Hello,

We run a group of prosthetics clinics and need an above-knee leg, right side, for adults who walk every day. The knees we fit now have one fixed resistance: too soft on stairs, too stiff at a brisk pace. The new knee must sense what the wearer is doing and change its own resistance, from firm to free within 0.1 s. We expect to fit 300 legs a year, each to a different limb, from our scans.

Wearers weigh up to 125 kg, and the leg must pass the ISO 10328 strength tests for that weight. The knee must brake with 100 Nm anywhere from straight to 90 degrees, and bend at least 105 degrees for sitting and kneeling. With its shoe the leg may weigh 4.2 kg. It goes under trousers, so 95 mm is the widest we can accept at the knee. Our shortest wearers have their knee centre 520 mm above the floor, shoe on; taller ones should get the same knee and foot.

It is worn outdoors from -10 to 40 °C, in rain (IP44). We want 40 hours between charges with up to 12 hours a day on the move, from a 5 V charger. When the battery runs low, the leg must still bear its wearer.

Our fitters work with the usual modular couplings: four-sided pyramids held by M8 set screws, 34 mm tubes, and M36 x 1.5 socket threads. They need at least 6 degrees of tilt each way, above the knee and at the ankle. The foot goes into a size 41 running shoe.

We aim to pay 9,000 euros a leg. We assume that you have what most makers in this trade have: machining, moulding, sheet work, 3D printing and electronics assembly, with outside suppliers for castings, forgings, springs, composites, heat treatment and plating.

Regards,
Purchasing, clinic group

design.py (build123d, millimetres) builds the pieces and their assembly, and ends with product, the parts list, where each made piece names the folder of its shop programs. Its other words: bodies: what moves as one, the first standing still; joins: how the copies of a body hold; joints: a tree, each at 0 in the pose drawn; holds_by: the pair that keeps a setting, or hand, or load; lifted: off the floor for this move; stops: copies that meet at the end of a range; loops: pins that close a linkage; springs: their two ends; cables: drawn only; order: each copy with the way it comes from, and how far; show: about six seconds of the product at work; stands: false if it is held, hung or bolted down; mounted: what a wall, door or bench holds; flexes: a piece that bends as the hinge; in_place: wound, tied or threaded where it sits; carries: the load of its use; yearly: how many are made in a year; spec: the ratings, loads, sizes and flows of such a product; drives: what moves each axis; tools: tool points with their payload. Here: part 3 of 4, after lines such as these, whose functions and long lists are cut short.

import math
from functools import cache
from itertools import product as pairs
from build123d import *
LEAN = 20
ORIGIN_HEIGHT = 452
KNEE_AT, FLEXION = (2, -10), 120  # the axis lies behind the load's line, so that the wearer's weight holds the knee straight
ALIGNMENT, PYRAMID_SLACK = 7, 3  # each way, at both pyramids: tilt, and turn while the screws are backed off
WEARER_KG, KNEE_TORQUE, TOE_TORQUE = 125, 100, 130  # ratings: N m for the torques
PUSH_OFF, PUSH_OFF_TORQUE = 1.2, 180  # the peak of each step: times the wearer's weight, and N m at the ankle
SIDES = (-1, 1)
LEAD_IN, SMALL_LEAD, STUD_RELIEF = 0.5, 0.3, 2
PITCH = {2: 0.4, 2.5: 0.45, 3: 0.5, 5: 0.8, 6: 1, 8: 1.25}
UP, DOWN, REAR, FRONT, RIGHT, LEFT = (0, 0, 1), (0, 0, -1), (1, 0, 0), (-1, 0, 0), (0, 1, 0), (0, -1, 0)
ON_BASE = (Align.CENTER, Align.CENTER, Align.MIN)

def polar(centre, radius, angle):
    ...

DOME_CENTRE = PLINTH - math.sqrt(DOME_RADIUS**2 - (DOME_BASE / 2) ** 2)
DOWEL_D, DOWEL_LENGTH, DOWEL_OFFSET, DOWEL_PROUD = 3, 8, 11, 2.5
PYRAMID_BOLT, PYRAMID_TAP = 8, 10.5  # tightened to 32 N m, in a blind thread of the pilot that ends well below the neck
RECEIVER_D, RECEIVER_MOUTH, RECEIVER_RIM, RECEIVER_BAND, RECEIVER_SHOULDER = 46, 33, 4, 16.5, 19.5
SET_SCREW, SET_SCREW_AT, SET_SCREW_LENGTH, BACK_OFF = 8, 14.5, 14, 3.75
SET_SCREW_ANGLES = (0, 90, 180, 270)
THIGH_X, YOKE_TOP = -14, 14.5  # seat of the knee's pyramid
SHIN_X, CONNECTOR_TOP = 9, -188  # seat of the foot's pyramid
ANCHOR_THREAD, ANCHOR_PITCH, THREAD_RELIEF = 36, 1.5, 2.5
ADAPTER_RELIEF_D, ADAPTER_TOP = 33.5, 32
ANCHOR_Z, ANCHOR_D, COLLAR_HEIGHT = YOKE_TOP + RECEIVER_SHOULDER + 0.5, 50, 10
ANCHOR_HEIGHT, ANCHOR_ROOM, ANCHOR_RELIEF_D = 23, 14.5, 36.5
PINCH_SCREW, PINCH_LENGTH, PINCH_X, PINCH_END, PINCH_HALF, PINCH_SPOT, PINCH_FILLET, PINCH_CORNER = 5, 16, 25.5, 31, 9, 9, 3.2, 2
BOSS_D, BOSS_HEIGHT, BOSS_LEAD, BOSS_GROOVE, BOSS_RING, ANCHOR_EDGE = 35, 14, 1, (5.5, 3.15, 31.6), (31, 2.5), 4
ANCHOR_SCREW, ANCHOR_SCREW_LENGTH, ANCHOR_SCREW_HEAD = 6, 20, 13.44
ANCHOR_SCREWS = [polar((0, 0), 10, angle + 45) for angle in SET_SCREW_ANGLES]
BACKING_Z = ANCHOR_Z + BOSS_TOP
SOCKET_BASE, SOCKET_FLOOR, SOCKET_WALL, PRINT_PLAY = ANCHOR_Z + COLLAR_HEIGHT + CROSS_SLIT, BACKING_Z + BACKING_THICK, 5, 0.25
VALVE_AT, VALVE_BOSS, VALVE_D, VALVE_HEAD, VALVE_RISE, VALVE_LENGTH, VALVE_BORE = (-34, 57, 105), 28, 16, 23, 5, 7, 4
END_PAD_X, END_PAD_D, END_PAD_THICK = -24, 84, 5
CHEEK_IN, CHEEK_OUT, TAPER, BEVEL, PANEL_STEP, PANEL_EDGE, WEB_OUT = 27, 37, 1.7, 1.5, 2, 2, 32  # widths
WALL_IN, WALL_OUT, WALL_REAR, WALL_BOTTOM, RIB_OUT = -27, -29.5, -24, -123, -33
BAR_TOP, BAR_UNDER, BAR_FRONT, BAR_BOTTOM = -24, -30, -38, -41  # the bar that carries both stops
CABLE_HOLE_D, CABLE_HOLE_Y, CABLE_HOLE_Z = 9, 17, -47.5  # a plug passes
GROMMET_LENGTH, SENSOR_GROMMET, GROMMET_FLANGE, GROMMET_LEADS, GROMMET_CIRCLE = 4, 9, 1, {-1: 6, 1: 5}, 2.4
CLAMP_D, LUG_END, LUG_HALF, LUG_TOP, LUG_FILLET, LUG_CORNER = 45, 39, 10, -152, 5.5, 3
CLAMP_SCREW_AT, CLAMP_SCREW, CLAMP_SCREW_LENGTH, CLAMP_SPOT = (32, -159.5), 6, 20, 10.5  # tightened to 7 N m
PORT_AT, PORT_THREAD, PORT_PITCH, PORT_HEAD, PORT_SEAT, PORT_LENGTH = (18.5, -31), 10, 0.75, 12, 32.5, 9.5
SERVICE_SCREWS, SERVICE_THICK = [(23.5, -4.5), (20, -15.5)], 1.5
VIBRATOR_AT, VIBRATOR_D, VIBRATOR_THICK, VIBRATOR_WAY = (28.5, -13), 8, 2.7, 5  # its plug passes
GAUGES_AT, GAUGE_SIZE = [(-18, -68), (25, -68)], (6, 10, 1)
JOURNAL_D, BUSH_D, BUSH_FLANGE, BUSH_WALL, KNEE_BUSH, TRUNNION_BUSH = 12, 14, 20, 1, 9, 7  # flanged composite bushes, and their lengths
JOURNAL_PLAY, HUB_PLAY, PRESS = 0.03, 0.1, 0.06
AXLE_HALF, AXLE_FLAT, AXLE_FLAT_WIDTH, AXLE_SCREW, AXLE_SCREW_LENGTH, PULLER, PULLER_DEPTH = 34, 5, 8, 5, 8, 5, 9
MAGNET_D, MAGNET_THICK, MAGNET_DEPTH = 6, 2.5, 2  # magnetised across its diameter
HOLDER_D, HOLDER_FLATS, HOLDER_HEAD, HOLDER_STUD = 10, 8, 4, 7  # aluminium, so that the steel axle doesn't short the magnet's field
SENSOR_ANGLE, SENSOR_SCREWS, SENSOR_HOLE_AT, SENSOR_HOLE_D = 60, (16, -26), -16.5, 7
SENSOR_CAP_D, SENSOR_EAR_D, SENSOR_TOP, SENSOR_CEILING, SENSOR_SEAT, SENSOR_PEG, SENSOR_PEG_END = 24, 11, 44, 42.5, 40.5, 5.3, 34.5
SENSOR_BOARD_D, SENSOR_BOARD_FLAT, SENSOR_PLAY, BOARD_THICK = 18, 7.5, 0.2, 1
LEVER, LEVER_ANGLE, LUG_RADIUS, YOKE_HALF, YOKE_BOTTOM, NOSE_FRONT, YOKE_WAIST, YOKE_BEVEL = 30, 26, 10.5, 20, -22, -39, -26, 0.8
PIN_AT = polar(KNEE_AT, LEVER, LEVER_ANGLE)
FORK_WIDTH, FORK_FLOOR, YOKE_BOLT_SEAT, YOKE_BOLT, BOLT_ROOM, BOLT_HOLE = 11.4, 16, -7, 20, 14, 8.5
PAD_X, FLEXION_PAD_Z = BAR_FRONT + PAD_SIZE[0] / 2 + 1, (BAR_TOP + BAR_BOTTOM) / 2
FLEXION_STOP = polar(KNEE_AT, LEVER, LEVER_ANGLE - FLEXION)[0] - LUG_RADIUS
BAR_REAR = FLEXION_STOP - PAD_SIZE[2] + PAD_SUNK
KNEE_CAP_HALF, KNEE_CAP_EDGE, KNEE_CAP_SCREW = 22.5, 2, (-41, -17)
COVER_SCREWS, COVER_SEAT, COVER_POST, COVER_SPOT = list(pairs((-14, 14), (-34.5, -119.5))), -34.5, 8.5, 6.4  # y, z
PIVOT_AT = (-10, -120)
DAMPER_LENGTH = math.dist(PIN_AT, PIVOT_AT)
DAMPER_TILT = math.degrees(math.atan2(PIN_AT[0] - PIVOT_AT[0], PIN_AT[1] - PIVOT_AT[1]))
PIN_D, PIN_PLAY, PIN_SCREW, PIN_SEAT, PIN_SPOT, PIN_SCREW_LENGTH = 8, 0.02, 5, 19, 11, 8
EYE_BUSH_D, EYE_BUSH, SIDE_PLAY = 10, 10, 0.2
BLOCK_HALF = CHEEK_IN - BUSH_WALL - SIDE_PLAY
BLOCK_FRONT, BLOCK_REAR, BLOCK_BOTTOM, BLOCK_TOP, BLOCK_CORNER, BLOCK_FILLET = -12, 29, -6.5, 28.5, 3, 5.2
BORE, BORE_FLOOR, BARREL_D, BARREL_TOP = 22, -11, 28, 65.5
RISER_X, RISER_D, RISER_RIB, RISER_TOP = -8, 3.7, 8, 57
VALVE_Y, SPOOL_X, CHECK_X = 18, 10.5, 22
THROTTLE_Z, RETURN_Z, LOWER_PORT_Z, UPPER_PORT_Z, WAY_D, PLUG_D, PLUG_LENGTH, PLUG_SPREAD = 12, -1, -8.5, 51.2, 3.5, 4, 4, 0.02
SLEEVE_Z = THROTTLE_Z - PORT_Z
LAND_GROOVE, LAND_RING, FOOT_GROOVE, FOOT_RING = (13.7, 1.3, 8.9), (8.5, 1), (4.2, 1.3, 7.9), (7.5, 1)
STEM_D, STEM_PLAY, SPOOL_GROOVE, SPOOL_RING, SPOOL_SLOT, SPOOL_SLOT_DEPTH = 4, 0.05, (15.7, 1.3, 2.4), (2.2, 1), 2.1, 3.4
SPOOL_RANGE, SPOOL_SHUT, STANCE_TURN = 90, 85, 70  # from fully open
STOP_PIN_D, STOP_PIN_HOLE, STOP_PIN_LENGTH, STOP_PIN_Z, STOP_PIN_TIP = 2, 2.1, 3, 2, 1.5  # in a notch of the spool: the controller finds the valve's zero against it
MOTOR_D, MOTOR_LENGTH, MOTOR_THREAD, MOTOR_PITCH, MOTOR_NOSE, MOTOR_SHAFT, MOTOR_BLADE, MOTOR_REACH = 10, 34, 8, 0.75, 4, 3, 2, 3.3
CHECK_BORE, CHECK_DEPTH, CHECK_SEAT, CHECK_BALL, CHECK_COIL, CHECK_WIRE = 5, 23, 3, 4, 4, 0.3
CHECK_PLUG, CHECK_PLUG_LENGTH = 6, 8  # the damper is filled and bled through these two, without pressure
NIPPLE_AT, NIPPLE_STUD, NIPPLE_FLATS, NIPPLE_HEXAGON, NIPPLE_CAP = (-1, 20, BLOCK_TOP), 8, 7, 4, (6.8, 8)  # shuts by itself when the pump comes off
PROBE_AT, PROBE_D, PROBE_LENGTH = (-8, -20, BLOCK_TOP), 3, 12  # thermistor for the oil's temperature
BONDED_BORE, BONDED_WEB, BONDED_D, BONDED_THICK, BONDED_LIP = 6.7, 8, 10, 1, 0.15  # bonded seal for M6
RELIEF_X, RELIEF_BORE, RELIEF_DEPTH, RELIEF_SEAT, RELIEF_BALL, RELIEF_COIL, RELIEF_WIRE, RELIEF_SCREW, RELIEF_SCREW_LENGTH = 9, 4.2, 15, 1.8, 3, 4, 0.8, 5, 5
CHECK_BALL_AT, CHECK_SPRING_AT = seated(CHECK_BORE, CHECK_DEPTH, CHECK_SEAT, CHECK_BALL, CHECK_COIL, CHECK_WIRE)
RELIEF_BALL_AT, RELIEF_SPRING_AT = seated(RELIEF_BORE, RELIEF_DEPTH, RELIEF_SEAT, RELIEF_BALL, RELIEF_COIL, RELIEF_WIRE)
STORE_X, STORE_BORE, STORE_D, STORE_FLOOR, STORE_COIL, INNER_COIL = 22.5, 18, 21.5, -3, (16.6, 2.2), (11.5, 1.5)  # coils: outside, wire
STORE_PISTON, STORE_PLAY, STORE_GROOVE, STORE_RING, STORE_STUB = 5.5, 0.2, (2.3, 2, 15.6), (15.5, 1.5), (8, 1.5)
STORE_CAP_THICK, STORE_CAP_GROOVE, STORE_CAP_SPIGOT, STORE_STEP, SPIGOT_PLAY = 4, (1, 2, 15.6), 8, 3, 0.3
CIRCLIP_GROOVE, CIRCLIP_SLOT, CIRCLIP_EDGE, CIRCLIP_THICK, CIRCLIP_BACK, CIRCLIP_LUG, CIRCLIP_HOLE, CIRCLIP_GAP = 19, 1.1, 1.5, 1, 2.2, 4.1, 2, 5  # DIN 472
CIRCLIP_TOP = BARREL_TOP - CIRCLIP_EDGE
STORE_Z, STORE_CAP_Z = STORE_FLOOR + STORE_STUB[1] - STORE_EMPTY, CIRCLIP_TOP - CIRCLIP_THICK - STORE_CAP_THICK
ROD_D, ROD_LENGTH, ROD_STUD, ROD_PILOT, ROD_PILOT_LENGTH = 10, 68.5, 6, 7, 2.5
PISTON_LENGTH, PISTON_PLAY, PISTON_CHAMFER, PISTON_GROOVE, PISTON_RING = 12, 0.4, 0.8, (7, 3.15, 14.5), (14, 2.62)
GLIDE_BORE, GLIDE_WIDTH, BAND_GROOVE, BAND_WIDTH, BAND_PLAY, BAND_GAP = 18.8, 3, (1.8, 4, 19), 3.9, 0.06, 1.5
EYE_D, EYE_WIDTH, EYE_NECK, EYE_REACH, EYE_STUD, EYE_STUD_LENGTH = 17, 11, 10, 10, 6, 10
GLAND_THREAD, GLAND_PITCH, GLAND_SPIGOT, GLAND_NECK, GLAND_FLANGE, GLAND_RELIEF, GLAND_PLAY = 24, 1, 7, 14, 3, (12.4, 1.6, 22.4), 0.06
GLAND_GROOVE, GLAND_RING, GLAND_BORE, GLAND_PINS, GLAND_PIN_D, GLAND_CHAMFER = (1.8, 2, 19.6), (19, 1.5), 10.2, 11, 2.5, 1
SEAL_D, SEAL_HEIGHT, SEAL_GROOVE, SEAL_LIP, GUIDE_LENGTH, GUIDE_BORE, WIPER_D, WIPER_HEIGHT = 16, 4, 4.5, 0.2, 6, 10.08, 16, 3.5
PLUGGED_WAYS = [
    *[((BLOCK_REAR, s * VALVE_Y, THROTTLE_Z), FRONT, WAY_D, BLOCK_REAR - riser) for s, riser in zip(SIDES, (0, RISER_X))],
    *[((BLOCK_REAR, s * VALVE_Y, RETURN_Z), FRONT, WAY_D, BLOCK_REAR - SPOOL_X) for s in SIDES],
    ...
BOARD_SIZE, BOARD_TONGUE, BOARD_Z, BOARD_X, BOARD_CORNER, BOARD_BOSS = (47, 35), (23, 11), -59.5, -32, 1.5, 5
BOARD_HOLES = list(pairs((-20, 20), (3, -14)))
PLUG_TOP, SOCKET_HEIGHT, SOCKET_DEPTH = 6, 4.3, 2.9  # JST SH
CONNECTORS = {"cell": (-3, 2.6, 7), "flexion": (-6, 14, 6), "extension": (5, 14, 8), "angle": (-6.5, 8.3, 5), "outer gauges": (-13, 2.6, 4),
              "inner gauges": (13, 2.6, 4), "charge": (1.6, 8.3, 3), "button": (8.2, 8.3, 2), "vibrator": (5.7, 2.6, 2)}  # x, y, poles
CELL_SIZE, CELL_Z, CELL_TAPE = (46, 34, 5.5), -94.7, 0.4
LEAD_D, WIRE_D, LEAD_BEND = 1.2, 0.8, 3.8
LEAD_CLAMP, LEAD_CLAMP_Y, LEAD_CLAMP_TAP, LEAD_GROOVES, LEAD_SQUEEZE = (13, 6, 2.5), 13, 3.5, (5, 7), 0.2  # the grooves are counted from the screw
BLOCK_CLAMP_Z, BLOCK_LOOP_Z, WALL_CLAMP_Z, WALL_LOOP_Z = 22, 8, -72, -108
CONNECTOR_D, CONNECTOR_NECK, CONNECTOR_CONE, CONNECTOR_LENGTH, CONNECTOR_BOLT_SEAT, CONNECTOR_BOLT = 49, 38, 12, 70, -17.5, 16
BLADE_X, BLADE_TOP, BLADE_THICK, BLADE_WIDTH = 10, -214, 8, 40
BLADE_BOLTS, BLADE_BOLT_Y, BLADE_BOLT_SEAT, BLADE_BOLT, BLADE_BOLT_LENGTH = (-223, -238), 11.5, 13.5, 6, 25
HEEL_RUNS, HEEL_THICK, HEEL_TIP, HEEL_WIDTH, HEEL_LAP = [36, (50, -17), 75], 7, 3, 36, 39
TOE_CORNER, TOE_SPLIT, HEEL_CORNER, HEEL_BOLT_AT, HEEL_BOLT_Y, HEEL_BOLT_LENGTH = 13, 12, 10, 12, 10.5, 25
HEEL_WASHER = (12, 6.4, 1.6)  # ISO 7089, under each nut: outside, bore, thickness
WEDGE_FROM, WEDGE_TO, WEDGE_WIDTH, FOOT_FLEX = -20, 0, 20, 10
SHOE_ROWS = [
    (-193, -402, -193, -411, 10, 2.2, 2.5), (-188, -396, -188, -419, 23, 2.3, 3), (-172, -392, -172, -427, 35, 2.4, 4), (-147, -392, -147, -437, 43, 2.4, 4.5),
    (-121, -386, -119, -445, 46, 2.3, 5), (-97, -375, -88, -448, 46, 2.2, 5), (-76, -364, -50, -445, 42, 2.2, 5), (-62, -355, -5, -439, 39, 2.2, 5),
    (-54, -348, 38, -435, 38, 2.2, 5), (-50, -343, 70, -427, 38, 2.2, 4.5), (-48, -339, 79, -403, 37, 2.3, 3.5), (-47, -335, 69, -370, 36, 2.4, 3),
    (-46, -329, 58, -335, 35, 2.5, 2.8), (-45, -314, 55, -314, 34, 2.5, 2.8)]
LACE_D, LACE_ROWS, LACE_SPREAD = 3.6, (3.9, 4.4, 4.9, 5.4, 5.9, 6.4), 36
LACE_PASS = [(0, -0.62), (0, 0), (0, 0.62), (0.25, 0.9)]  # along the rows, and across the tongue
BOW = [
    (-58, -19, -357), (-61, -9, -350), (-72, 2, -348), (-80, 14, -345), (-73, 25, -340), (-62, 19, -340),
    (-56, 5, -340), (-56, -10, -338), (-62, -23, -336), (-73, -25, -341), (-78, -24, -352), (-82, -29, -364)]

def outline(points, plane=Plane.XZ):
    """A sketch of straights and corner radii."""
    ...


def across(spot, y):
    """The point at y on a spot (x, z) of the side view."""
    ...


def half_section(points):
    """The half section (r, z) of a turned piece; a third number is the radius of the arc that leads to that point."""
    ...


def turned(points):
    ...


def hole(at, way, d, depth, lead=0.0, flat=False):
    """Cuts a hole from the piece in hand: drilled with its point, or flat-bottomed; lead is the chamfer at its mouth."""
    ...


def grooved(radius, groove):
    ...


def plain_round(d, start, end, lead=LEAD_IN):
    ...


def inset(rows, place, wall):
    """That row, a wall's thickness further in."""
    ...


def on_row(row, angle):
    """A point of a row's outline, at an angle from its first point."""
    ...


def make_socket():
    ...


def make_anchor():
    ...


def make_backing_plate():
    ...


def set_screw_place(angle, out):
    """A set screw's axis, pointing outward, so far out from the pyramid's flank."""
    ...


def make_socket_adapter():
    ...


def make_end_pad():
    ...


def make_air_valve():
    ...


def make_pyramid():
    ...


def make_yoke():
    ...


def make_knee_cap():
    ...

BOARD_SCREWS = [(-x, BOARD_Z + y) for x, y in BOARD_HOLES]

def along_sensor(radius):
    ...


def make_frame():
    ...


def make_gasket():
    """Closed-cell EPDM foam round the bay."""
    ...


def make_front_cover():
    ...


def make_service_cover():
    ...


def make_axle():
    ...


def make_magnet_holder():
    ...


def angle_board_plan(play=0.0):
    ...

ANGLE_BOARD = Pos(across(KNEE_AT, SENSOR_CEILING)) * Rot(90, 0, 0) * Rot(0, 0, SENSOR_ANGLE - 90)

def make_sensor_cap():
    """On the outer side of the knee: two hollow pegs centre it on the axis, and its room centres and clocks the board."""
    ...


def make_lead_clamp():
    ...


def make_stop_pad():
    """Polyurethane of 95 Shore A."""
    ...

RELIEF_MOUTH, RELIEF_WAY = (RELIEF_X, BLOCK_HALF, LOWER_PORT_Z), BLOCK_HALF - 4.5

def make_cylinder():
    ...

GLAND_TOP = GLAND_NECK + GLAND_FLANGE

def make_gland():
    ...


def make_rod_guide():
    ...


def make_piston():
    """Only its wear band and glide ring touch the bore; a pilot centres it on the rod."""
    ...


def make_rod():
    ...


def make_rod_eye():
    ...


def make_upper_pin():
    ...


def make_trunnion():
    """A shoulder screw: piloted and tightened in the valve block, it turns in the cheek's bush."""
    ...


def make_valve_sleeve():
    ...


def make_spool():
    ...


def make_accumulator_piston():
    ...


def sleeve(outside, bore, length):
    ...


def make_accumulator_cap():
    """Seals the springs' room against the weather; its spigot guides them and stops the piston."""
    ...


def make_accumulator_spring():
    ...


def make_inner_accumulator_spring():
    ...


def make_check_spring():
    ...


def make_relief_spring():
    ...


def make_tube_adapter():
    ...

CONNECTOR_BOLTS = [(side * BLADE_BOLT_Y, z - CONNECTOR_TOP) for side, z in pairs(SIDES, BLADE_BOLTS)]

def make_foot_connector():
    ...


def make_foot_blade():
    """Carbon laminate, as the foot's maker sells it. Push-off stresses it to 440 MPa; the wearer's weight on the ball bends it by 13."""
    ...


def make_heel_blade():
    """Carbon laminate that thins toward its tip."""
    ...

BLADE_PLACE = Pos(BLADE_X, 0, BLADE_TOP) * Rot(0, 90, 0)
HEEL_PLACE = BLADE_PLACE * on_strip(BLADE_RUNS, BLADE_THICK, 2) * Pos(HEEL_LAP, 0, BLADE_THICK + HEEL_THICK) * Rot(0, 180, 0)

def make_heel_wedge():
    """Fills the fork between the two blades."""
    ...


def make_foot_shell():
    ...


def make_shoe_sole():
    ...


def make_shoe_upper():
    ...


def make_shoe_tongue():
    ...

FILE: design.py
def make_shoe_lace():
    laced = [(place + slant, (-1) ** k * LACE_SPREAD * share) for k, place in enumerate(LACE_ROWS) for slant, share in LACE_PASS]
    path = Edge.make_spline([*(on_row(inset(SHOE_ROWS, place, 0.3 - LACE_D / 2), angle) for place, angle in laced), *map(Vector, BOW)])
    lengths = 2 * len(LACE_ROWS)
    with BuildPart() as lace:
        with BuildSketch(Plane(path @ 0, z_dir=path % 0)):
            Circle(LACE_D / 2)
        sweep(path=Wire([path.trim(k / lengths, (k + 1) / lengths) for k in range(lengths)]))
    return lace.part


# Boards

def board_outline(inward=0.0):
    """A tongue reaches up between the two grommets."""
    w, h, tongue, shoulder = BOARD_SIZE[0] / 2, BOARD_SIZE[1] / 2, BOARD_TONGUE[0] / 2, BOARD_SIZE[1] / 2 - BOARD_TONGUE[1]
    half = [(w - inward, inward - h), (w - inward, shoulder - inward), (tongue - inward, shoulder - inward), (tongue - inward, h - inward)]
    return [(side * x, y, BOARD_CORNER) for side in SIDES[::-1] for x, y in half[::side]]


def make_main_board():
    with BuildPart() as board:
        extrude(outline(board_outline(), Plane.XY), BOARD_THICK, dir=UP)
        with Locations(*BOARD_HOLES):
            Hole(2.2 / 2)
    return board.part


def make_angle_board():
    with BuildPart() as board:
        extrude(angle_board_plan(), BOARD_THICK)
    return board.part


# Bought parts

def hexagon_socket(top, flats, depth):
    with BuildSketch(Plane.XY.offset(top)) as hexagon:
        RegularPolygon(flats / 2, 6, major_radius=False)
    extrude(hexagon.sketch, -depth, mode=Mode.SUBTRACT)


HEADS = {"ISO4762": {5: (8.5, 5, 4), 6: (10, 6, 5), 8: (13, 8, 6)}, "ISO7380": {2.5: (4.7, 1.4, 1.5), 3: (5.7, 1.65, 2), 5: (9.5, 2.75, 3), 6: (10.5, 3.3, 4)},
         "ISO7045": {2: (4, 1.6, 1.3)}, "ISO4026": {5: (5, 0, 2.5), 8: (8, 0, 4)}}  # across, high, key


@cache
def make_screw(standard, d, length):
    wide, high, key = HEADS[standard][d]
    tip = min(0.6, 0.12 * d)
    head = {"ISO4762": [(d / 2, 0), (wide / 2, 0), (wide / 2, 0.9 * high), (wide / 2 - 0.1 * high, high)],
            "ISO4026": [(d / 2, 0)]}.get(standard) or [(d / 2, 0), (wide / 2, 0), (wide / 2, 0.15 * high), (0.22 * wide, high, -0.6 * wide)]
    with BuildPart() as screw:
        revolve(half_section([(0, -length), (d / 2 - tip, -length), (d / 2, tip - length), *head, (0, high)]), Axis.Z)
        hexagon_socket(high, key, 0.55 * high or 0.4 * d)
    return screw.part


def make_lock_nut():
    with BuildPart() as nut:
        with BuildSketch():
            RegularPolygon(5, 6, major_radius=False)
        extrude(amount=5.2)
        Cylinder(4.5, 7, align=ON_BASE)
        Hole(BLADE_BOLT / 2)
    return nut.part


def make_countersunk_screw():
    r, cone = ANCHOR_SCREW / 2, (ANCHOR_SCREW_HEAD - ANCHOR_SCREW) / 2
    with BuildPart() as screw:
        revolve(half_section([(0, -ANCHOR_SCREW_LENGTH), *plain_round(ANCHOR_SCREW, -ANCHOR_SCREW_LENGTH, 0, 0.6)[:2], (r, -cone), (r + cone, 0), (0, 0)]), Axis.Z)
        hexagon_socket(0, 4, 2.6)
    return screw.part


def make_dowel(d, length):
    return turned([(0, 0), *plain_round(d, 0, length, d / 10), (0, length)])


def make_flanged_bush(length):
    bottom = BUSH_WALL - length
    return turned([(JOURNAL_D / 2, bottom), *plain_round(BUSH_D, bottom, 0, SMALL_LEAD)[:2], (BUSH_D / 2, 0), (BUSH_FLANGE / 2, 0),
                   (BUSH_FLANGE / 2, BUSH_WALL), (JOURNAL_D / 2, BUSH_WALL)])


def make_eye_bush():
    return turned([(PIN_D / 2, 0), *plain_round(EYE_BUSH_D, 0, EYE_BUSH, SMALL_LEAD), (PIN_D / 2, EYE_BUSH)])


def make_circlip():
    outer = CIRCLIP_GROOVE / 2
    reach, aside = outer - CIRCLIP_LUG + CIRCLIP_HOLE, CIRCLIP_GAP / 2 + CIRCLIP_HOLE
    turn = math.asin(aside / reach)
    with BuildPart() as ring:
        with BuildSketch() as flat:
            Circle(outer + CIRCLIP_BACK)
            with Locations((0, -0.2 * CIRCLIP_BACK)):
                Circle(outer - 0.8 * CIRCLIP_BACK, mode=Mode.SUBTRACT)  # off centre: the ring thins towards its lugs
            with Locations(Rot(0, 0, math.degrees(turn)) * Pos(-CIRCLIP_GAP / 4, -outer)):
                Rectangle(2 * CIRCLIP_HOLE + CIRCLIP_GAP / 2, 2 * CIRCLIP_LUG)
            mirror(about=Plane.YZ)
            Circle(outer, mode=Mode.INTERSECT)
            Rectangle(CIRCLIP_GAP, 2 * outer, align=(Align.CENTER, Align.MAX), mode=Mode.SUBTRACT)
            fillet(flat.vertices(), 0.2 * CIRCLIP_BACK)
            with Locations(*[(side * aside, -reach * math.cos(turn)) for side in SIDES]):
                Circle(CIRCLIP_HOLE / 2, mode=Mode.SUBTRACT)  # for the pliers
        extrude(amount=CIRCLIP_THICK)
    return ring.part


def make_glide_ring():
    return turned([(GLIDE_BORE / 2, 0), *plain_round(BORE, 0, GLIDE_WIDTH, SMALL_LEAD), (GLIDE_BORE / 2, GLIDE_WIDTH)])


def make_wear_band():
    with BuildPart() as band:
        add(sleeve(BORE - BAND_PLAY, BAND_GROOVE[2], BAND_WIDTH))
        Box(BORE, BAND_GAP, BAND_WIDTH, align=(Align.MIN, Align.CENTER, Align.MIN), mode=Mode.SUBTRACT)
    return band.part


def make_o_ring(bore, cord):
    with BuildPart() as ring:
        Torus((bore + cord) / 2, cord / 2)
    return ring.part


def make_rod_seal():
    r, w, h = ROD_D / 2, (SEAL_D - ROD_D) / 2, SEAL_HEIGHT
    return turned([(r + 0.5 * w, 0.55 * h), (r + 0.3 * w, h), (r + 0.12 * w, h), (r - SEAL_LIP, 0.82 * h), (r + 0.05 * w, 0), (r + 0.95 * w, 0),
                   (r + w + SEAL_LIP, 0.82 * h), (r + 0.88 * w, h), (r + 0.7 * w, h)])


def make_bonded_ring():
    return sleeve(BONDED_D, BONDED_WEB, BONDED_THICK)


def make_bonded_lip():
    r, web, t = BONDED_BORE / 2, BONDED_WEB / 2, BONDED_THICK
    return turned([(r, 0.3 * t), ((r + web) / 2, -BONDED_LIP), (web, 0), (web, t), ((r + web) / 2, t + BONDED_LIP), (r, 0.7 * t)])


def make_wiper():
    r = ROD_D / 2
    return turned([(r + 1, 0), (WIPER_D / 2, 0), (WIPER_D / 2, WIPER_HEIGHT), (r + 1.5, WIPER_HEIGHT), (r + 0.4, WIPER_HEIGHT + 1), (r, WIPER_HEIGHT + 0.8)])


def make_disc(d, height):
    with BuildPart() as disc:
        Cylinder(d / 2, height, align=ON_BASE)
        chamfer(disc.edges().filter_by(GeomType.CIRCLE), 0.2)
    return disc.part


def make_ball(d):
    with BuildPart() as ball:
        Sphere(d / 2)
    return ball.part


def make_charging_nipple():
    """With its sealing cap on."""
    with BuildPart() as nipple:
        revolve(half_section([(0, -NIPPLE_STUD), *plain_round(CHECK_PLUG, -NIPPLE_STUD, 0)[:2], (CHECK_PLUG / 2, 0), (0, 0)]), Axis.Z)
        with BuildSketch():
            RegularPolygon(NIPPLE_FLATS / 2, 6, major_radius=False)
        extrude(amount=NIPPLE_HEXAGON)
        Cylinder(BONDED_D / 2, BONDED_THICK, align=ON_BASE)
        with Locations((0, 0, NIPPLE_HEXAGON)):
            add(make_disc(*NIPPLE_CAP))
    return nipple.part


def make_valve_motor():
    """Encoder, motor and gearhead in one can; the nose screws into the valve's sleeve."""
    r = MOTOR_D / 2
    with BuildPart() as motor:
        revolve(half_section([(0, -MOTOR_NOSE), *plain_round(MOTOR_THREAD, -MOTOR_NOSE, 0, 0.4)[:2], (MOTOR_THREAD / 2, 0), (r, 0),
                              *grooved(r, (13, 0.4, MOTOR_D - 0.6)),
                              *grooved(r, (28, 0.4, MOTOR_D - 0.6)), *plain_round(MOTOR_D, 0, MOTOR_LENGTH)[2:], (0, MOTOR_LENGTH)]), Axis.Z)
        hole((0, 0, -MOTOR_NOSE), UP, MOTOR_SHAFT + 0.05, 2 * MOTOR_NOSE, flat=True)
    return motor.part


def make_motor_shaft():
    with BuildPart() as shaft:
        with Locations((0, 0, -MOTOR_NOSE)):
            Cylinder(MOTOR_SHAFT / 2, MOTOR_REACH, align=(Align.CENTER, Align.CENTER, Align.MAX))
            Box(MOTOR_D, MOTOR_BLADE, 2 * MOTOR_REACH, mode=Mode.INTERSECT)
            Cylinder(MOTOR_SHAFT / 2, 2 * MOTOR_NOSE - 0.05, align=ON_BASE)
    return shaft.part


def port_body():
    return [(0, -PORT_LENGTH), *plain_round(PORT_THREAD, -PORT_LENGTH, 0)[:2], (PORT_THREAD / 2, 0), (PORT_HEAD / 2, 0), *plain_round(PORT_HEAD, 0, 2.5)[2:]]


def make_mode_button():
    return turned([*port_body(), (4, 2.5), (3.5, 3.2), (0, 3.2)])


def make_charge_socket():
    return turned([*port_body(), (1.9, 2.5), (1.9, -5), (0.65, -5), (0.65, 1), (0, 1)])


def make_cell():
    with BuildPart() as cell:
        Box(*CELL_SIZE, align=ON_BASE)
        fillet(cell.edges().filter_by(Axis.X), CELL_SIZE[2] * 0.3)
    return cell.part


def lead_places(count):
    return [polar((0, 0), GROMMET_CIRCLE * (count > 1), 360 * k / count) for k in range(count)]


def make_grommet(d, count, length=GROMMET_LENGTH):
    """Slit to each hole, so that the leads are laid in after their plugs have passed the wall; the slits are left out."""
    with BuildPart() as grommet:
        Cylinder(d / 2, length, align=ON_BASE)
        Cylinder(d / 2 + GROMMET_FLANGE, GROMMET_FLANGE, align=(Align.CENTER, Align.CENTER, Align.MAX))
        with Locations(*lead_places(count)):
            Hole(LEAD_D / 2)
    return grommet.part


def make_cell_tape():
    with BuildPart() as tape:
        Box(*CELL_SIZE[:2], CELL_TAPE, align=ON_BASE)
    return tape.part


def make_strain_gauge():
    with BuildPart() as gauge:
        Box(*GAUGE_SIZE, align=ON_BASE)
    return gauge.part


def plug_plan(poles, grip=0.0):
    with BuildSketch() as plan:
        Rectangle(poles + 1 + grip, 1.9)
        with Locations((0, 0.95)):
            Rectangle(poles - 1, 0.5, mode=Mode.SUBTRACT)  # the key
    return plan.sketch


def make_board_socket(poles):
    with BuildPart() as socket:
        Box(poles + 2, SOCKET_DEPTH, SOCKET_HEIGHT, align=ON_BASE)
        extrude(Pos(0, 0, 1) * plug_plan(poles), SOCKET_HEIGHT, mode=Mode.SUBTRACT)
    return socket.part


def make_plug(poles):
    with BuildPart() as plug:
        extrude(Pos(0, 0, 1) * plug_plan(poles, PRESS), SOCKET_HEIGHT - 1)
        with Locations((0, 0, SOCKET_HEIGHT)):
            Box(poles + 1, SOCKET_DEPTH, PLUG_TOP - SOCKET_HEIGHT, align=ON_BASE)
    return plug.part


# Places

LEG = Pos(0, 0, ORIGIN_HEIGHT) * Rot(0, LEAN, 0)
UPPER_SEAT, LOWER_SEAT = LEG * Pos(THIGH_X, 0, YOKE_TOP), LEG * Pos(SHIN_X, 0, CONNECTOR_TOP)
DAMPER = LEG * Pos(PIVOT_AT[0], 0, PIVOT_AT[1]) * Rot(0, DAMPER_TILT, 0)
ROD = DAMPER * Pos(0, 0, DAMPER_LENGTH - EYE_REACH - ROD_LENGTH)
GLAND = DAMPER * Pos(0, 0, BARREL_TOP - GLAND_NECK)
STORE = DAMPER * Pos(STORE_X, 0, STORE_Z)
SPOOL_TURN = {-1: 0, 1: STANCE_TURN}  # extension open, flexion throttled
FACING_FRONT = Plane((0, 0, 0), x_dir=LEFT, z_dir=FRONT).location
BOARD = Pos(BOARD_X, 0, BOARD_Z) * FACING_FRONT
GROMMETS = {side: Pos(WALL_IN, side * CABLE_HOLE_Y, CABLE_HOLE_Z) * FACING_FRONT * Rot(0, 0, 90) for side in SIDES}
BLOCK_CLAMPS = {side: DAMPER * Plane((BLOCK_FRONT, side * LEAD_CLAMP_Y, BLOCK_CLAMP_Z), (0, side, 0), FRONT).location for side in SIDES}
WALL_CLAMPS = {side: LEG * Plane((WALL_IN, side * LEAD_CLAMP_Y, WALL_CLAMP_Z), (0, -side, 0), REAR).location for side in SIDES}
LEAD_CLAMPS = [*BLOCK_CLAMPS.values(), *WALL_CLAMPS.values()]
STORE_CAP, NIPPLE = DAMPER * Pos(STORE_X, 0, STORE_CAP_Z), DAMPER * Pos(NIPPLE_AT)

PISTON, HEEL = ROD * Pos(0, 0, -PISTON_LENGTH), LEG * HEEL_PLACE
HEEL_SEATS = [HEEL * Pos(HEEL_BOLT_AT, side * HEEL_BOLT_Y, HEEL_THICK + BLADE_THICK) for side in SIDES]
RELIEF = DAMPER * Plane(RELIEF_MOUTH, z_dir=RIGHT).location


def facing(at, way):
    return Plane(at, z_dir=way).location


def outward(spot, y):
    """On a spot (x, z) of the side view, facing out of the leg."""
    return Pos(spot[0], y, spot[1]) * Rot(-math.copysign(90, y), 0, 0)


def valve(x, side, z):
    return DAMPER * Pos(x, side * VALVE_Y, z)


def in_groove(groove, width=0.0):
    return Pos(0, 0, groove[0] + (groove[1] - width) / 2)


def on_board(poles):
    return [LEG * BOARD * Pos(x, y, BOARD_THICK) for x, y, count in CONNECTORS.values() if count == poles]


if __name__ == "__main__":
    pyramid, dowel, set_screw = make_pyramid(), make_dowel(DOWEL_D, DOWEL_LENGTH), make_screw("ISO4026", SET_SCREW, SET_SCREW_LENGTH)
    pad, trunnion, knee_bush, trunnion_bush = make_stop_pad(), make_trunnion(), make_flanged_bush(KNEE_BUSH), make_flanged_bush(TRUNNION_BUSH)
    valve_sleeve, spool, spool_ring, stop_pin = make_valve_sleeve(), make_spool(), make_o_ring(*SPOOL_RING), make_dowel(STOP_PIN_D, STOP_PIN_LENGTH)
    motor, shaft, ball, check_spring = make_valve_motor(), make_motor_shaft(), make_ball(CHECK_BALL), make_check_spring()
    sealing_plug, bonded_ring, bonded_lip = make_disc(PLUG_D + PLUG_SPREAD, PLUG_LENGTH), make_bonded_ring(), make_bonded_lip()
    gauge, nut, lead_clamp, anchor_screw = make_strain_gauge(), make_lock_nut(), make_lead_clamp(), make_countersunk_screw()
    store_ring, sealed_ports = make_o_ring(*STORE_RING), [*(valve(CHECK_X, s, BLOCK_TOP) for s in SIDES), NIPPLE]
    sockets, plugs = ({poles: make(poles) for _, _, poles in CONNECTORS.values()} for make in (make_board_socket, make_plug))
    assembly = Compound(children=[
        LEG * make_socket(),  # Socket-1
        LEG * Pos(THIGH_X, 0, ANCHOR_Z) * make_anchor(),  # Anchor-1
        LEG * Pos(THIGH_X, 0, ANCHOR_Z + ANCHOR_HEIGHT) * in_groove(BOSS_GROOVE) * make_o_ring(*BOSS_RING),  # Anchor O-ring-1
        LEG * Pos(THIGH_X, 0, BACKING_Z) * make_backing_plate(),  # Backing plate-1
        *[LEG * Pos(THIGH_X + x, y, SOCKET_FLOOR) * anchor_screw for x, y in ANCHOR_SCREWS],  # Anchor screw
        LEG * outward((THIGH_X + PINCH_X, ANCHOR_Z + COLLAR_HEIGHT / 2), PINCH_HALF) * make_screw("ISO4762", PINCH_SCREW, PINCH_LENGTH),  # Pinch screw-1
        LEG * Pos(END_PAD_X, 0, SOCKET_FLOOR) * make_end_pad(),  # End pad-1
        LEG * facing(VALVE_AT, RIGHT) * make_air_valve(),  # Air valve-1
        UPPER_SEAT * make_socket_adapter(),  # Socket adapter-1
        *[UPPER_SEAT * set_screw_place(a, SET_SCREW_LENGTH) * set_screw for a in SET_SCREW_ANGLES],  # Upper set screw
        *[seat * pyramid for seat in (UPPER_SEAT, LOWER_SEAT)],  # Pyramid
        *[seat * Pos(0, DOWEL_OFFSET, DOWEL_PROUD - DOWEL_LENGTH) * dowel for seat in (UPPER_SEAT, LOWER_SEAT)],  # Dowel
        LEG * make_yoke(),  # Yoke-1
        LEG * facing((THIGH_X, 0, YOKE_BOLT_SEAT), DOWN) * make_screw("ISO4762", PYRAMID_BOLT, YOKE_BOLT),  # Yoke bolt-1
        LEG * make_knee_cap(),  # Knee cap-1
        LEG * facing(across(KNEE_CAP_SCREW, 0), FRONT) * make_screw("ISO7380", 3, 8),  # Cap screw-1
        LEG * Pos(PAD_X, 0, BAR_TOP) * pad,  # Extension pad-1
        LEG * outward(KNEE_AT, 0) * make_axle(),  # Axle-1
        LEG * Pos(AXLE_FLAT + AXLE_SCREW_LENGTH, 0, 0) * facing(across(KNEE_AT, 0), REAR) * make_screw("ISO4026", AXLE_SCREW, AXLE_SCREW_LENGTH),  # Axle screw-1
        LEG * outward(KNEE_AT, AXLE_HALF) * make_magnet_holder(),  # Magnet holder-1
        LEG * outward(KNEE_AT, AXLE_HALF + HOLDER_HEAD - MAGNET_DEPTH) * make_disc(MAGNET_D, MAGNET_THICK),  # Magnet-1
        LEG * make_frame(),  # Frame-1
        *[LEG * facing(across(KNEE_AT, s * CHEEK_IN), (0, -s, 0)) * knee_bush for s in SIDES],  # Knee bush
        *[LEG * facing(across(PIVOT_AT, s * CHEEK_IN), (0, -s, 0)) * trunnion_bush for s in SIDES],  # Trunnion bush
        LEG * outward(along_sensor(SENSOR_HOLE_AT), CHEEK_IN) * make_grommet(SENSOR_HOLE_D, 1, SENSOR_GROMMET),  # Sensor grommet-1
        LEG * make_sensor_cap(),  # Sensor cap-1
        *[LEG * outward(along_sensor(r), SENSOR_SEAT) * make_screw("ISO7380", 2.5, 12) for r in SENSOR_SCREWS],  # Sensor screw
        LEG * ANGLE_BOARD * make_angle_board(),  # Angle board-1
        LEG * Pos(FLEXION_STOP, 0, FLEXION_PAD_Z) * FACING_FRONT * Rot(0, 0, 90) * pad,  # Flexion pad-1
        LEG * outward(CLAMP_SCREW_AT, LUG_HALF) * make_screw("ISO4762", CLAMP_SCREW, CLAMP_SCREW_LENGTH),  # Clamp screw-1
        LEG * outward(PORT_AT, -PORT_SEAT) * make_mode_button(),  # Mode button-1
        LEG * outward(PORT_AT, PORT_SEAT) * make_charge_socket(),  # Charge socket-1
        LEG * outward(VIBRATOR_AT, VIBRATOR_THICK + 0.3 - WEB_OUT) * make_disc(VIBRATOR_D, VIBRATOR_THICK),  # Vibrator-1
        LEG * outward((0, 0), -WEB_OUT) * make_service_cover(),  # Service cover-1
        *[LEG * outward(spot, -WEB_OUT - SERVICE_THICK) * make_screw("ISO7380", 3, 6) for spot in SERVICE_SCREWS],  # Service screw
        *[LEG * outward(spot, s * (CHEEK_IN - GAUGE_SIZE[2])) * gauge for s, spot in pairs(SIDES, GAUGES_AT)],  # Strain gauge
        LEG * BOARD * make_main_board(),  # Main board-1
        *[LEG * facing((BOARD_X - BOARD_THICK, y, z), FRONT) * make_screw("ISO7045", 2, 5) for y, z in BOARD_SCREWS],  # Board screw
        *[place * sockets[2] for place in on_board(2)],  # Two-pole socket
        *[place * sockets[3] for place in on_board(3)],  # Three-pole socket
        *[place * sockets[4] for place in on_board(4)],  # Four-pole socket
        *[place * sockets[5] for place in on_board(5)],  # Five-pole socket
        *[place * sockets[6] for place in on_board(6)],  # Six-pole socket
        *[place * sockets[7] for place in on_board(7)],  # Seven-pole socket
        *[place * sockets[8] for place in on_board(8)],  # Eight-pole socket
        *[place * plugs[2] for place in on_board(2)],  # Two-pole plug
        *[place * plugs[3] for place in on_board(3)],  # Three-pole plug
        *[place * plugs[4] for place in on_board(4)],  # Four-pole plug
        *[place * plugs[5] for place in on_board(5)],  # Five-pole plug
        *[place * plugs[6] for place in on_board(6)],  # Six-pole plug
        *[place * plugs[7] for place in on_board(7)],  # Seven-pole plug
        *[place * plugs[8] for place in on_board(8)],  # Eight-pole plug
        LEG * GROMMETS[1] * make_grommet(CABLE_HOLE_D, GROMMET_LEADS[1]),  # Grommet-1
        LEG * GROMMETS[-1] * make_grommet(CABLE_HOLE_D, GROMMET_LEADS[-1]),  # Six-lead grommet-1
        *[place * lead_clamp for place in LEAD_CLAMPS],  # Lead clamp
        *[place * Pos(0, 0, LEAD_CLAMP[2]) * make_screw("ISO7045", 2, 5) for place in LEAD_CLAMPS],  # Lead clamp screw
        LEG * Pos(WALL_OUT, 0, CELL_Z) * FACING_FRONT * make_cell_tape(),  # Cell tape-1
        LEG * Pos(WALL_OUT - CELL_TAPE, 0, CELL_Z) * FACING_FRONT * make_cell(),  # Cell-1
        LEG * Pos(RIB_OUT, 0, 0) * FACING_FRONT * make_gasket(),  # Gasket-1
        LEG * make_front_cover(),  # Front cover-1
        *[LEG * facing((COVER_SEAT, y, z), FRONT) * make_screw("ISO7380", 3, 6) for y, z in COVER_SCREWS],  # Cover screw
        DAMPER * make_cylinder(),  # Cylinder-1
        *[DAMPER * outward((0, 0), s * BLOCK_HALF) * trunnion for s in SIDES],  # Trunnion
        *[DAMPER * facing(mouth, way) * sealing_plug for mouth, way, _, _ in PLUGGED_WAYS],  # Sealing plug
        *[valve(SPOOL_X, s, SLEEVE_Z) * valve_sleeve for s in SIDES],  # Valve sleeve
        *[valve(SPOOL_X, s, SLEEVE_Z) * in_groove(LAND_GROOVE) * make_o_ring(*LAND_RING) for s in SIDES],  # Upper sleeve O-ring
        *[valve(SPOOL_X, s, SLEEVE_Z) * in_groove(FOOT_GROOVE) * make_o_ring(*FOOT_RING) for s in SIDES],  # Lower sleeve O-ring
        *[valve(SPOOL_X, s, SLEEVE_Z) * outward((0, STOP_PIN_Z), STOP_PIN_TIP) * stop_pin for s in SIDES],  # Stop pin
        *[valve(SPOOL_X, s, SLEEVE_Z) * Rot(0, 0, SPOOL_TURN[s]) * spool for s in SIDES],  # Spool
        *[valve(SPOOL_X, s, SLEEVE_Z) * in_groove(SPOOL_GROOVE) * spool_ring for s in SIDES],  # Spool O-ring
        *[valve(SPOOL_X, s, BLOCK_TOP) * motor for s in SIDES],  # Valve motor
        *[valve(SPOOL_X, s, BLOCK_TOP) * Rot(0, 0, SPOOL_TURN[s]) * shaft for s in SIDES],  # Motor shaft
        *[valve(CHECK_X, s, BLOCK_TOP - CHECK_BALL_AT) * ball for s in SIDES],  # Check ball
        *[valve(CHECK_X, s, BLOCK_TOP - CHECK_SPRING_AT) * check_spring for s in SIDES],  # Check spring
        *[place * bonded_ring for place in sealed_ports],  # Bonded seal ring
        *[place * bonded_lip for place in sealed_ports],  # Bonded seal lip
        NIPPLE * Pos(0, 0, BONDED_THICK) * make_charging_nipple(),  # Charging nipple-1
        DAMPER * facing(PROBE_AT, DOWN) * make_disc(PROBE_D, PROBE_LENGTH),  # Oil thermistor-1
        *[valve(CHECK_X, s, BLOCK_TOP + BONDED_THICK) * make_screw("ISO4762", CHECK_PLUG, CHECK_PLUG_LENGTH) for s in SIDES],  # Check plug
        RELIEF * Pos(0, 0, -RELIEF_BALL_AT) * make_ball(RELIEF_BALL),  # Relief ball-1
        RELIEF * Pos(0, 0, -RELIEF_SPRING_AT) * make_relief_spring(),  # Relief spring-1
        RELIEF * make_screw("ISO4026", RELIEF_SCREW, RELIEF_SCREW_LENGTH),  # Relief screw-1
        STORE * make_accumulator_piston(),  # Accumulator piston-1
        STORE * in_groove(STORE_GROOVE) * store_ring,  # Accumulator O-ring-1
        STORE * Pos(0, 0, STORE_PISTON) * make_accumulator_spring(),  # Accumulator spring-1
        STORE * Pos(0, 0, STORE_PISTON + STORE_STEP) * make_inner_accumulator_spring(),  # Inner accumulator spring-1
        STORE_CAP * make_accumulator_cap(),  # Accumulator cap-1
        STORE_CAP * in_groove(STORE_CAP_GROOVE) * store_ring,  # Accumulator O-ring-2
        DAMPER * Pos(STORE_X, 0, CIRCLIP_TOP - CIRCLIP_THICK) * make_circlip(),  # Circlip-1
        GLAND * make_gland(),  # Gland-1
        GLAND * in_groove(GLAND_GROOVE) * make_o_ring(*GLAND_RING),  # Gland O-ring-1
        GLAND * make_rod_guide(),  # Rod guide-1
        GLAND * facing((0, 0, GUIDE_LENGTH + SEAL_GROOVE), DOWN) * make_rod_seal(),  # Rod seal-1
        GLAND * Pos(0, 0, GLAND_TOP - WIPER_HEIGHT) * make_wiper(),  # Wiper-1
        ROD * make_rod(),  # Rod-1
        PISTON * make_piston(),  # Piston-1
        PISTON * in_groove(PISTON_GROOVE) * make_o_ring(*PISTON_RING),  # Piston O-ring-1
        PISTON * in_groove(PISTON_GROOVE, GLIDE_WIDTH) * make_glide_ring(),  # Glide ring-1
        PISTON * in_groove(BAND_GROOVE, BAND_WIDTH) * make_wear_band(),  # Wear band-1
        DAMPER * Pos(0, 0, DAMPER_LENGTH) * make_rod_eye(),  # Rod eye-1
        LEG * facing(across(PIN_AT, -EYE_BUSH / 2), RIGHT) * make_eye_bush(),  # Eye bush-1
        LEG * facing(across(PIN_AT, 0), RIGHT) * make_upper_pin(),  # Upper pin-1
        *[LEG * outward(PIN_AT, s * PIN_SEAT) * make_screw("ISO7380", PIN_SCREW, PIN_SCREW_LENGTH) for s in SIDES],  # Pin screw
        LOWER_SEAT * make_tube_adapter(),  # Tube adapter-1
        *[LOWER_SEAT * set_screw_place(a, SET_SCREW_LENGTH) * set_screw for a in SET_SCREW_ANGLES],  # Lower set screw
        LOWER_SEAT * make_foot_connector(),  # Foot connector-1
        LOWER_SEAT * facing((0, 0, CONNECTOR_BOLT_SEAT), DOWN) * make_screw("ISO4762", PYRAMID_BOLT, CONNECTOR_BOLT),  # Connector bolt-1
        *[LOWER_SEAT * facing((BLADE_BOLT_SEAT, y, z), REAR) * make_screw("ISO4762", BLADE_BOLT, BLADE_BOLT_LENGTH) for y, z in CONNECTOR_BOLTS],  # Blade bolt
        LEG * BLADE_PLACE * make_foot_blade(),  # Foot blade-1
        HEEL * make_heel_blade(),  # Heel blade-1
        *[HEEL * facing((HEEL_BOLT_AT, s * HEEL_BOLT_Y, 0), DOWN) * make_screw("ISO7380", BLADE_BOLT, HEEL_BOLT_LENGTH) for s in SIDES],  # Heel bolt
        *[seat * sleeve(*HEEL_WASHER) for seat in HEEL_SEATS],  # Heel washer
        *[seat * Pos(0, 0, HEEL_WASHER[2]) * nut for seat in HEEL_SEATS],  # Heel nut
        LEG * Pos(0, WEDGE_WIDTH / 2, 0) * Rot(90, 0, 0) * make_heel_wedge(),  # Heel wedge-1
        LEG * make_foot_shell(),  # Foot shell-1
        LEG * make_shoe_sole(),  # Shoe sole-1
        LEG * make_shoe_upper(),  # Shoe upper-1
        LEG * make_shoe_tongue(),  # Shoe tongue-1
        LEG * make_shoe_lace(),  # Shoe lace-1
    ])


def made(folder, material, finish, **more):
    return {"folder": folder, "material": material, "finish": finish, **more}


def unit(name, material, finish, grams, **more):
    return {"bought": name, "material": material, "finish": finish, "grams": grams, **more}


def standard(name, finish="stainless steel"):
    return {"bought": name, "finish": finish}


def thread(male, d, start, end, pitch=None):
    return {"male": male, "d": d, "pitch": pitch or PITCH[d], "from": [0, 0, start], "to": [0, 0, end]}


def spot(place, *point):
    return [round(v, 3) for v in (place * Pos(*point or (0, 0, 0))).position]


def heading(place, way=UP):
    return [round(v, 5) for v in (place * Pos(*way)).position - place.position]


def copies(name, count):
    return [f"{name}-{k + 1}" for k in range(count)]


def put(names, place=LEG, way=UP, travel=40):
    return {"put": [names] if isinstance(names, str) else names, "from": heading(place, way), "travel": travel}


def each_side(name, place=LEG, travel=30):
    return [put(f"{name}-{k + 1}", place, (0, side, 0), travel) for k, side in enumerate(SIDES)]


def by_path(names, *moves):
    return {"put": [names] if isinstance(names, str) else names, "path": [heading(place, way) for place, way in moves]}


def from_inside(name, way_out):
    """A pair that goes into the cheeks from between them."""
    return [by_path(f"{name}-{k}", (LEG, (0, -12 * side, 0)), (LEG, way_out)) for k, side in enumerate(SIDES, 1)]


THREAD_END = math.ceil((set_screw_place(0, 0).inverse() * Pos(RECEIVER_D / 2, 0, RECEIVER_BAND)).position.Z + 0.5)  # where a set screw leaves its receiver


def set_screw_steps(name, seat):
    return [by_path(copy, (seat * set_screw_place(angle, 0), (0, 0, THREAD_END)), (seat * Rot(0, 0, angle), (30, 0, 4)))
            for copy, angle in zip(copies(name, 4), SET_SCREW_ANGLES)]


def set_screw_joints(name, on, seat):
    """Tightened to 15 N m with thread locker, once the leg is aligned."""
    return [{"name": f"{name} screw {k + 1}", "type": "screw", "on": on, "moves": f"{name} screw {k + 1}", "at": spot(seat * set_screw_place(angle, 0)),
             "axis": heading(seat * set_screw_place(angle, 0)), "pitch": PITCH[SET_SCREW], "range": [0, 360 * THREAD_END / PITCH[SET_SCREW]],
             "comes_out": True}
            for k, angle in enumerate(SET_SCREW_ANGLES)]


def alignment(name, on, moves, seat, pyramid):
    return {"name": f"{name} alignment", "type": "ball", "on": on, "moves": moves, "at": spot(seat, 0, 0, DOME_CENTRE), "axis": heading(seat),
            "range": {"tilt": [-ALIGNMENT, ALIGNMENT], "lean": [-ALIGNMENT, ALIGNMENT], "turn": [-PYRAMID_SLACK, PYRAMID_SLACK]},
            "holds_by": [f"{name.capitalize()} set screw-1", pyramid],
            "after": {f"{name} screw {k + 1}": 360 * BACK_OFF / PITCH[SET_SCREW] for k in range(4)}}


LEAD_Y, LEAD_X = CHEEK_IN - 3.5, BAR_REAR + 1  # the leads run along the cheeks, clear of the yoke, and pass under the stop bar


def in_shin(point, way):
    return ["shin", spot(LEG, *point), heading(LEG, way)]


def to_plug(start, connector, pole=0):
    """From a point where a lead heads forward, over the board and into its plug."""
    x, y, _ = CONNECTORS[connector]
    end = (BOARD * Pos(x + pole, y, BOARD_THICK + PLUG_TOP)).position
    begin, apex = Vector(end.X, *start), Vector(-LEAD_BEND, 0, 0)
    way = (end - begin).normalized()
    return [in_shin(begin, FRONT), in_shin(begin + apex + way * LEAD_BEND, way), in_shin(end + apex - way * LEAD_BEND, way), in_shin(end, REAR)]


def through_wall(side, place, connector, pole=0):
    """Through a hole of the grommet, counted from the top one outward."""
    mouth = (GROMMETS[side] * Pos(*lead_places(GROMMET_LEADS[side])[side * place], -GROMMET_FLANGE)).position
    return [in_shin(mouth, FRONT), *to_plug((mouth.Y, mouth.Z), connector, pole)]


def cable(d, finish, *points):
    return {"d": d, "finish": finish, "through": list(points)}


def on_damper(point, way):
    return ["damper", spot(DAMPER, *point), heading(DAMPER, way)]


def off_damper(side, groove, connector, pole=0):
    """Down through the block's clamp, round the slack loop, and up through the wall's clamp to the grommet."""
    inner, outer = (side * (LEAD_CLAMP_Y + way * LEAD_GROOVES[groove]) for way in SIDES)
    lift, half, radius = (LEAD_D - LEAD_SQUEEZE) / 2, LEAD_CLAMP[1] / 2, LEAD_GROOVES[groove]
    return [*(on_damper((BLOCK_FRONT - lift, outer, BLOCK_CLAMP_Z - end * half), DOWN) for end in SIDES),
            on_damper((BLOCK_FRONT - 1.5, outer, BLOCK_LOOP_Z), DOWN),
            in_shin((WALL_IN + 3, side * LEAD_CLAMP_Y, WALL_LOOP_Z - radius - 1), (-3, -side * radius, 0)),
            in_shin((WALL_IN + 1, inner, WALL_LOOP_Z), UP), *(in_shin((WALL_IN + lift, inner, WALL_CLAMP_Z + end * half), UP) for end in SIDES),
            in_shin((WALL_IN + 2 * LEAD_BEND, inner, CABLE_HOLE_Z - 2 * LEAD_BEND + 2 * groove), (1, 0, 4)), *through_wall(side, 4 + groove, connector, pole)]


def motor_cable(side, connector):
    y, top, radius = side * VALVE_Y, BLOCK_TOP + MOTOR_LENGTH, LEAD_BEND + 1
    return cable(LEAD_D, "black rubber", on_damper((SPOOL_X, y, top), UP), on_damper((SPOOL_X - radius, y, top + radius), FRONT),
                 on_damper((RISER_X, y, RISER_TOP), (-1, 0, -4)), *off_damper(side, 0, connector))


def probe_cable():
    (x, y, z), out = PROBE_AT, PROBE_AT[0] - 2 * LEAD_BEND
    return cable(LEAD_D, "white rubber", on_damper(PROBE_AT, UP), on_damper((x, y, z + 2 * LEAD_BEND), UP),
                 on_damper((x - LEAD_BEND, y, z + 3 * LEAD_BEND), FRONT), on_damper((out, y, z + 2 * LEAD_BEND), DOWN), *off_damper(-1, 1, "extension", 2))


def gauge_cable(side, k, connector):
    (x, z), y = GAUGES_AT[k], side * (CHEEK_IN - LEAD_D / 2 - GAUGE_SIZE[2])
    rise = [in_shin((x - 2 * LEAD_BEND, y, z + GAUGE_SIZE[1] / 2 + 2 * LEAD_BEND), FRONT), in_shin((LEAD_X + 6, y, CABLE_HOLE_Z - 6), FRONT)] * (x > 0)
    return cable(LEAD_D, "red rubber", in_shin((x, y, z + GAUGE_SIZE[1] / 2 - 1), UP), *rise, *through_wall(side, 2 + k, connector, side * (2 * k - 1)))


def port_cable(side, connector):
    return cable(LEAD_D, "black rubber", in_shin((PORT_AT[0] - PORT_THREAD / 2, side * (LEAD_Y + 1.5), PORT_AT[1]), FRONT),
                 in_shin((LEAD_X + 2, side * (LEAD_Y + 1.5), CABLE_HOLE_Z - 1), FRONT), *through_wall(side, 1, connector))


def cell_cable(pole, finish):
    y = -CONNECTORS["cell"][0] - pole
    return cable(WIRE_D, finish, in_shin((WALL_OUT - CELL_TAPE - CELL_SIZE[2], y, CELL_Z + CELL_SIZE[1] / 2 - 2), (-1, 0, 1)),
                 in_shin((BOARD_X - 7, y, BOARD_Z - 14), (-0.25, 0, 1)), *to_plug((y, BOARD_Z - 10), "cell", pole)[2:])


def on_sensor_line(radius, y, way=across(polar((0, 0), -1, SENSOR_ANGLE), 0)):
    return in_shin(across(along_sensor(radius), y), way)


def gait(knee, flexion, extension, foot, seconds):
    """One phase of a step, with each spool's turn from fully open; the accumulator takes the oil that the rod displaces."""
    taken = (DAMPER_LENGTH - math.dist(polar(KNEE_AT, LEVER, LEVER_ANGLE - knee), PIVOT_AT)) * (ROD_D / STORE_BORE) ** 2
    return {"move": {"knee": knee, "flexion valve": flexion - STANCE_TURN, "extension valve": extension, "foot spring": foot, "accumulator": round(taken, 1)},
            "seconds": seconds}


ALLOY, SHEET, HARD = "aluminium 7075-T6", "aluminium 5052-H32", "stainless steel 420"
SPRING_WIRE, CARBON, LINED = "stainless spring steel 301", "carbon fibre laminate", "mild steel strip with sintered bronze and PTFE lining"
CHAMPAGNE, BLACK, BRIGHT, STEEL = "#9a8f82 anodised aluminium", "#1c1c20 anodised aluminium", "#b4b0a8 anodised aluminium", "stainless steel"
HIGH_TENSILE = "zinc steel"  # cap screws of class 12.9, button and countersunk heads of 10.9, set screws of 45H
SHOE, BONDED_SEAL = "running shoe, size 41, right", "bonded seal M6, 6.7 x 10 x 1, nitrile, 400 bar"
MOTOR = "planetary gear motor 10 mm, 3.7 V, 0.33 A rated, 0.9 A stalled, 64:1, 200 rpm, 0.03 N m, with encoder, sealed"
VALVES = {1: "extension", 2: "flexion"}
POLES = {2: "Two-pole", 3: "Three-pole", 4: "Four-pole", 5: "Five-pole", 6: "Six-pole", 7: "Seven-pole", 8: "Eight-pole"}
SOCKETS, PLUGS = ([copy for poles, name in POLES.items() for copy in copies(f"{name} {half}", len(on_board(poles)))] for half in ("socket", "plug"))
LOCKED = {"Anchor-1": copies("Anchor screw", 4), "Pyramid-1": ["Yoke bolt-1"], "Pyramid-2": ["Connector bolt-1"], "Yoke-1": ["Axle screw-1"],
          "Axle-1": ["Magnet holder-1"], "Upper pin-1": copies("Pin screw", 2),
          "Frame-1": ["Clamp screw-1", *copies("Board screw", 4), *copies("Lead clamp screw", 4)[2:]],
          "Cylinder-1": ["Gland-1", "Relief screw-1", *copies("Trunnion", 2), *copies("Lead clamp screw", 2)],
          **{f"Valve sleeve-{k}": [f"Valve motor-{k}"] for k in VALVES},
          "Rod-1": ["Piston-1", "Rod eye-1"], "Foot connector-1": copies("Blade bolt", 4)}
WEIGHT = round(WEARER_KG * 9.81)
PUSH = round(PUSH_OFF * WEIGHT)
BALL_OF_FOOT, TOES = (spot(LEG, BLADE_X - 1000 * torque / force, 0, HEEL_PLACE.position.Z + 1) for torque, force in ((TOE_TORQUE, WEIGHT), (PUSH_OFF_TORQUE, PUSH)))
INTO_SOCKET = [(LEG, (0, 0, 10)), (LEG, (-10, 0, 25)), (LEG, (0, 0, 300))]

product = {
    "name": "Above-knee prosthetic leg with a microprocessor-controlled hydraulic knee",
    "yearly": 300,
    "pieces": {
        "Socket": made("socket", "PA12", "#16171a gloss paint"),
        "Anchor": made("anchor", ALLOY, BRIGHT, threads=[thread(False, ANCHOR_THREAD, 0, ANCHOR_ROOM - THREAD_RELIEF, ANCHOR_PITCH)]),
        "Anchor O-ring": standard("ORING {}x{}".format(*BOSS_RING), "black rubber"),
        "Backing plate": made("backing_plate", SHEET, BRIGHT),
        "Anchor screw": standard(f"ISO10642 M{ANCHOR_SCREW}x{ANCHOR_SCREW_LENGTH}", HIGH_TENSILE),
        "Pinch screw": standard(f"ISO4762 M{PINCH_SCREW}x{PINCH_LENGTH}", HIGH_TENSILE),
        "Socket adapter": made("socket_adapter", HARD, STEEL,  # 420, tempered tough
                               threads=[thread(True, ANCHOR_THREAD, RECEIVER_SHOULDER + THREAD_RELIEF, ADAPTER_TOP, ANCHOR_PITCH)]),
        "End pad": made("end_pad", "foam", "grey rubber"),
        "Air valve": unit("one-way expulsion valve for suction sockets, 16 mm seat", "ABS", "dark grey plastic", 5),

        "Upper set screw": standard(f"ISO4026 M{SET_SCREW}x{SET_SCREW_LENGTH}", HIGH_TENSILE),
        "Lower set screw": standard(f"ISO4026 M{SET_SCREW}x{SET_SCREW_LENGTH}", HIGH_TENSILE),
        "Pyramid": made("pyramid", HARD, STEEL),  # 420, tempered tough
        "Dowel": standard(f"ISO2338 {DOWEL_D}x{DOWEL_LENGTH}"),
        "Yoke": made("yoke", ALLOY, CHAMPAGNE),
        "Yoke bolt": standard(f"ISO4762 M{PYRAMID_BOLT}x{YOKE_BOLT}", HIGH_TENSILE),
        "Knee cap": made("knee_cap", "PA12", "#34363a plastic"),
        "Cap screw": standard("ISO7380 M3x8", "blackened steel"),
        "Extension pad": made("stop_pad", "TPU", "black rubber"),
        "Flexion pad": made("stop_pad", "TPU", "black rubber"),
        "Axle": made("axle", HARD, STEEL),
        "Axle screw": standard(f"ISO4026 M{AXLE_SCREW}x{AXLE_SCREW_LENGTH}", HIGH_TENSILE),
        "Magnet holder": made("magnet_holder", ALLOY, "aluminium", threads=[thread(True, PULLER, -HOLDER_STUD, -STUD_RELIEF)]),
        "Magnet": standard(f"MAGNET {MAGNET_D}x{MAGNET_THICK}", "nickel"),
        "Frame": made("frame", ALLOY, CHAMPAGNE),
        "Knee bush": unit("flanged composite bush 12 x 14 x 9, flange 20", LINED, "tin-plated steel", 3.96),
        "Trunnion bush": unit("flanged composite bush 12 x 14 x 7, flange 20", LINED, "tin-plated steel", 3.35),
        "Sensor cap": made("sensor_cap", "PA12", "#34363a plastic"),
        "Sensor screw": standard("ISO7380 M2.5x12"),
        "Angle board": made("angle_board", "FR4", "green"),
        "Clamp screw": standard(f"ISO4762 M{CLAMP_SCREW}x{CLAMP_SCREW_LENGTH}", HIGH_TENSILE),
        "Mode button": unit("sealed push button M10 x 0.75, 24 V 50 mA, with lead", "PA6", "black plastic", 3,
                            threads=[thread(True, PORT_THREAD, 0, -PORT_LENGTH, PORT_PITCH)]),
        "Charge socket": unit("sealed DC barrel socket 3.5 x 1.35, M10 x 0.75, 5 V 1 A, with lead", "PA6", "black plastic", 3,
                              threads=[thread(True, PORT_THREAD, 0, -PORT_LENGTH, PORT_PITCH)]),
        "Vibrator": unit("sealed coin vibrator 8 x 2.7, 3 V 80 mA, self-adhesive", "steel", "nickel", 0.8),
        "Service cover": made("service_cover", SHEET, CHAMPAGNE),
        "Service screw": standard("ISO7380 M3x6", "blackened steel"),
        "Strain gauge": unit("waterproof foil strain gauge 1000 ohm, 6 x 10, potted, with sheathed lead", "polyimide", "orange plastic", 0.08),
        "Main board": made("main_board", "FR4", "green"),
        "Board screw": standard("ISO7045 M2x5"),
        **{f"{name} socket": unit(f"board socket JST SH BM{poles:02}B, {poles} poles, 1 A", "PA6", "white plastic", poles / 40) for poles, name in POLES.items()},
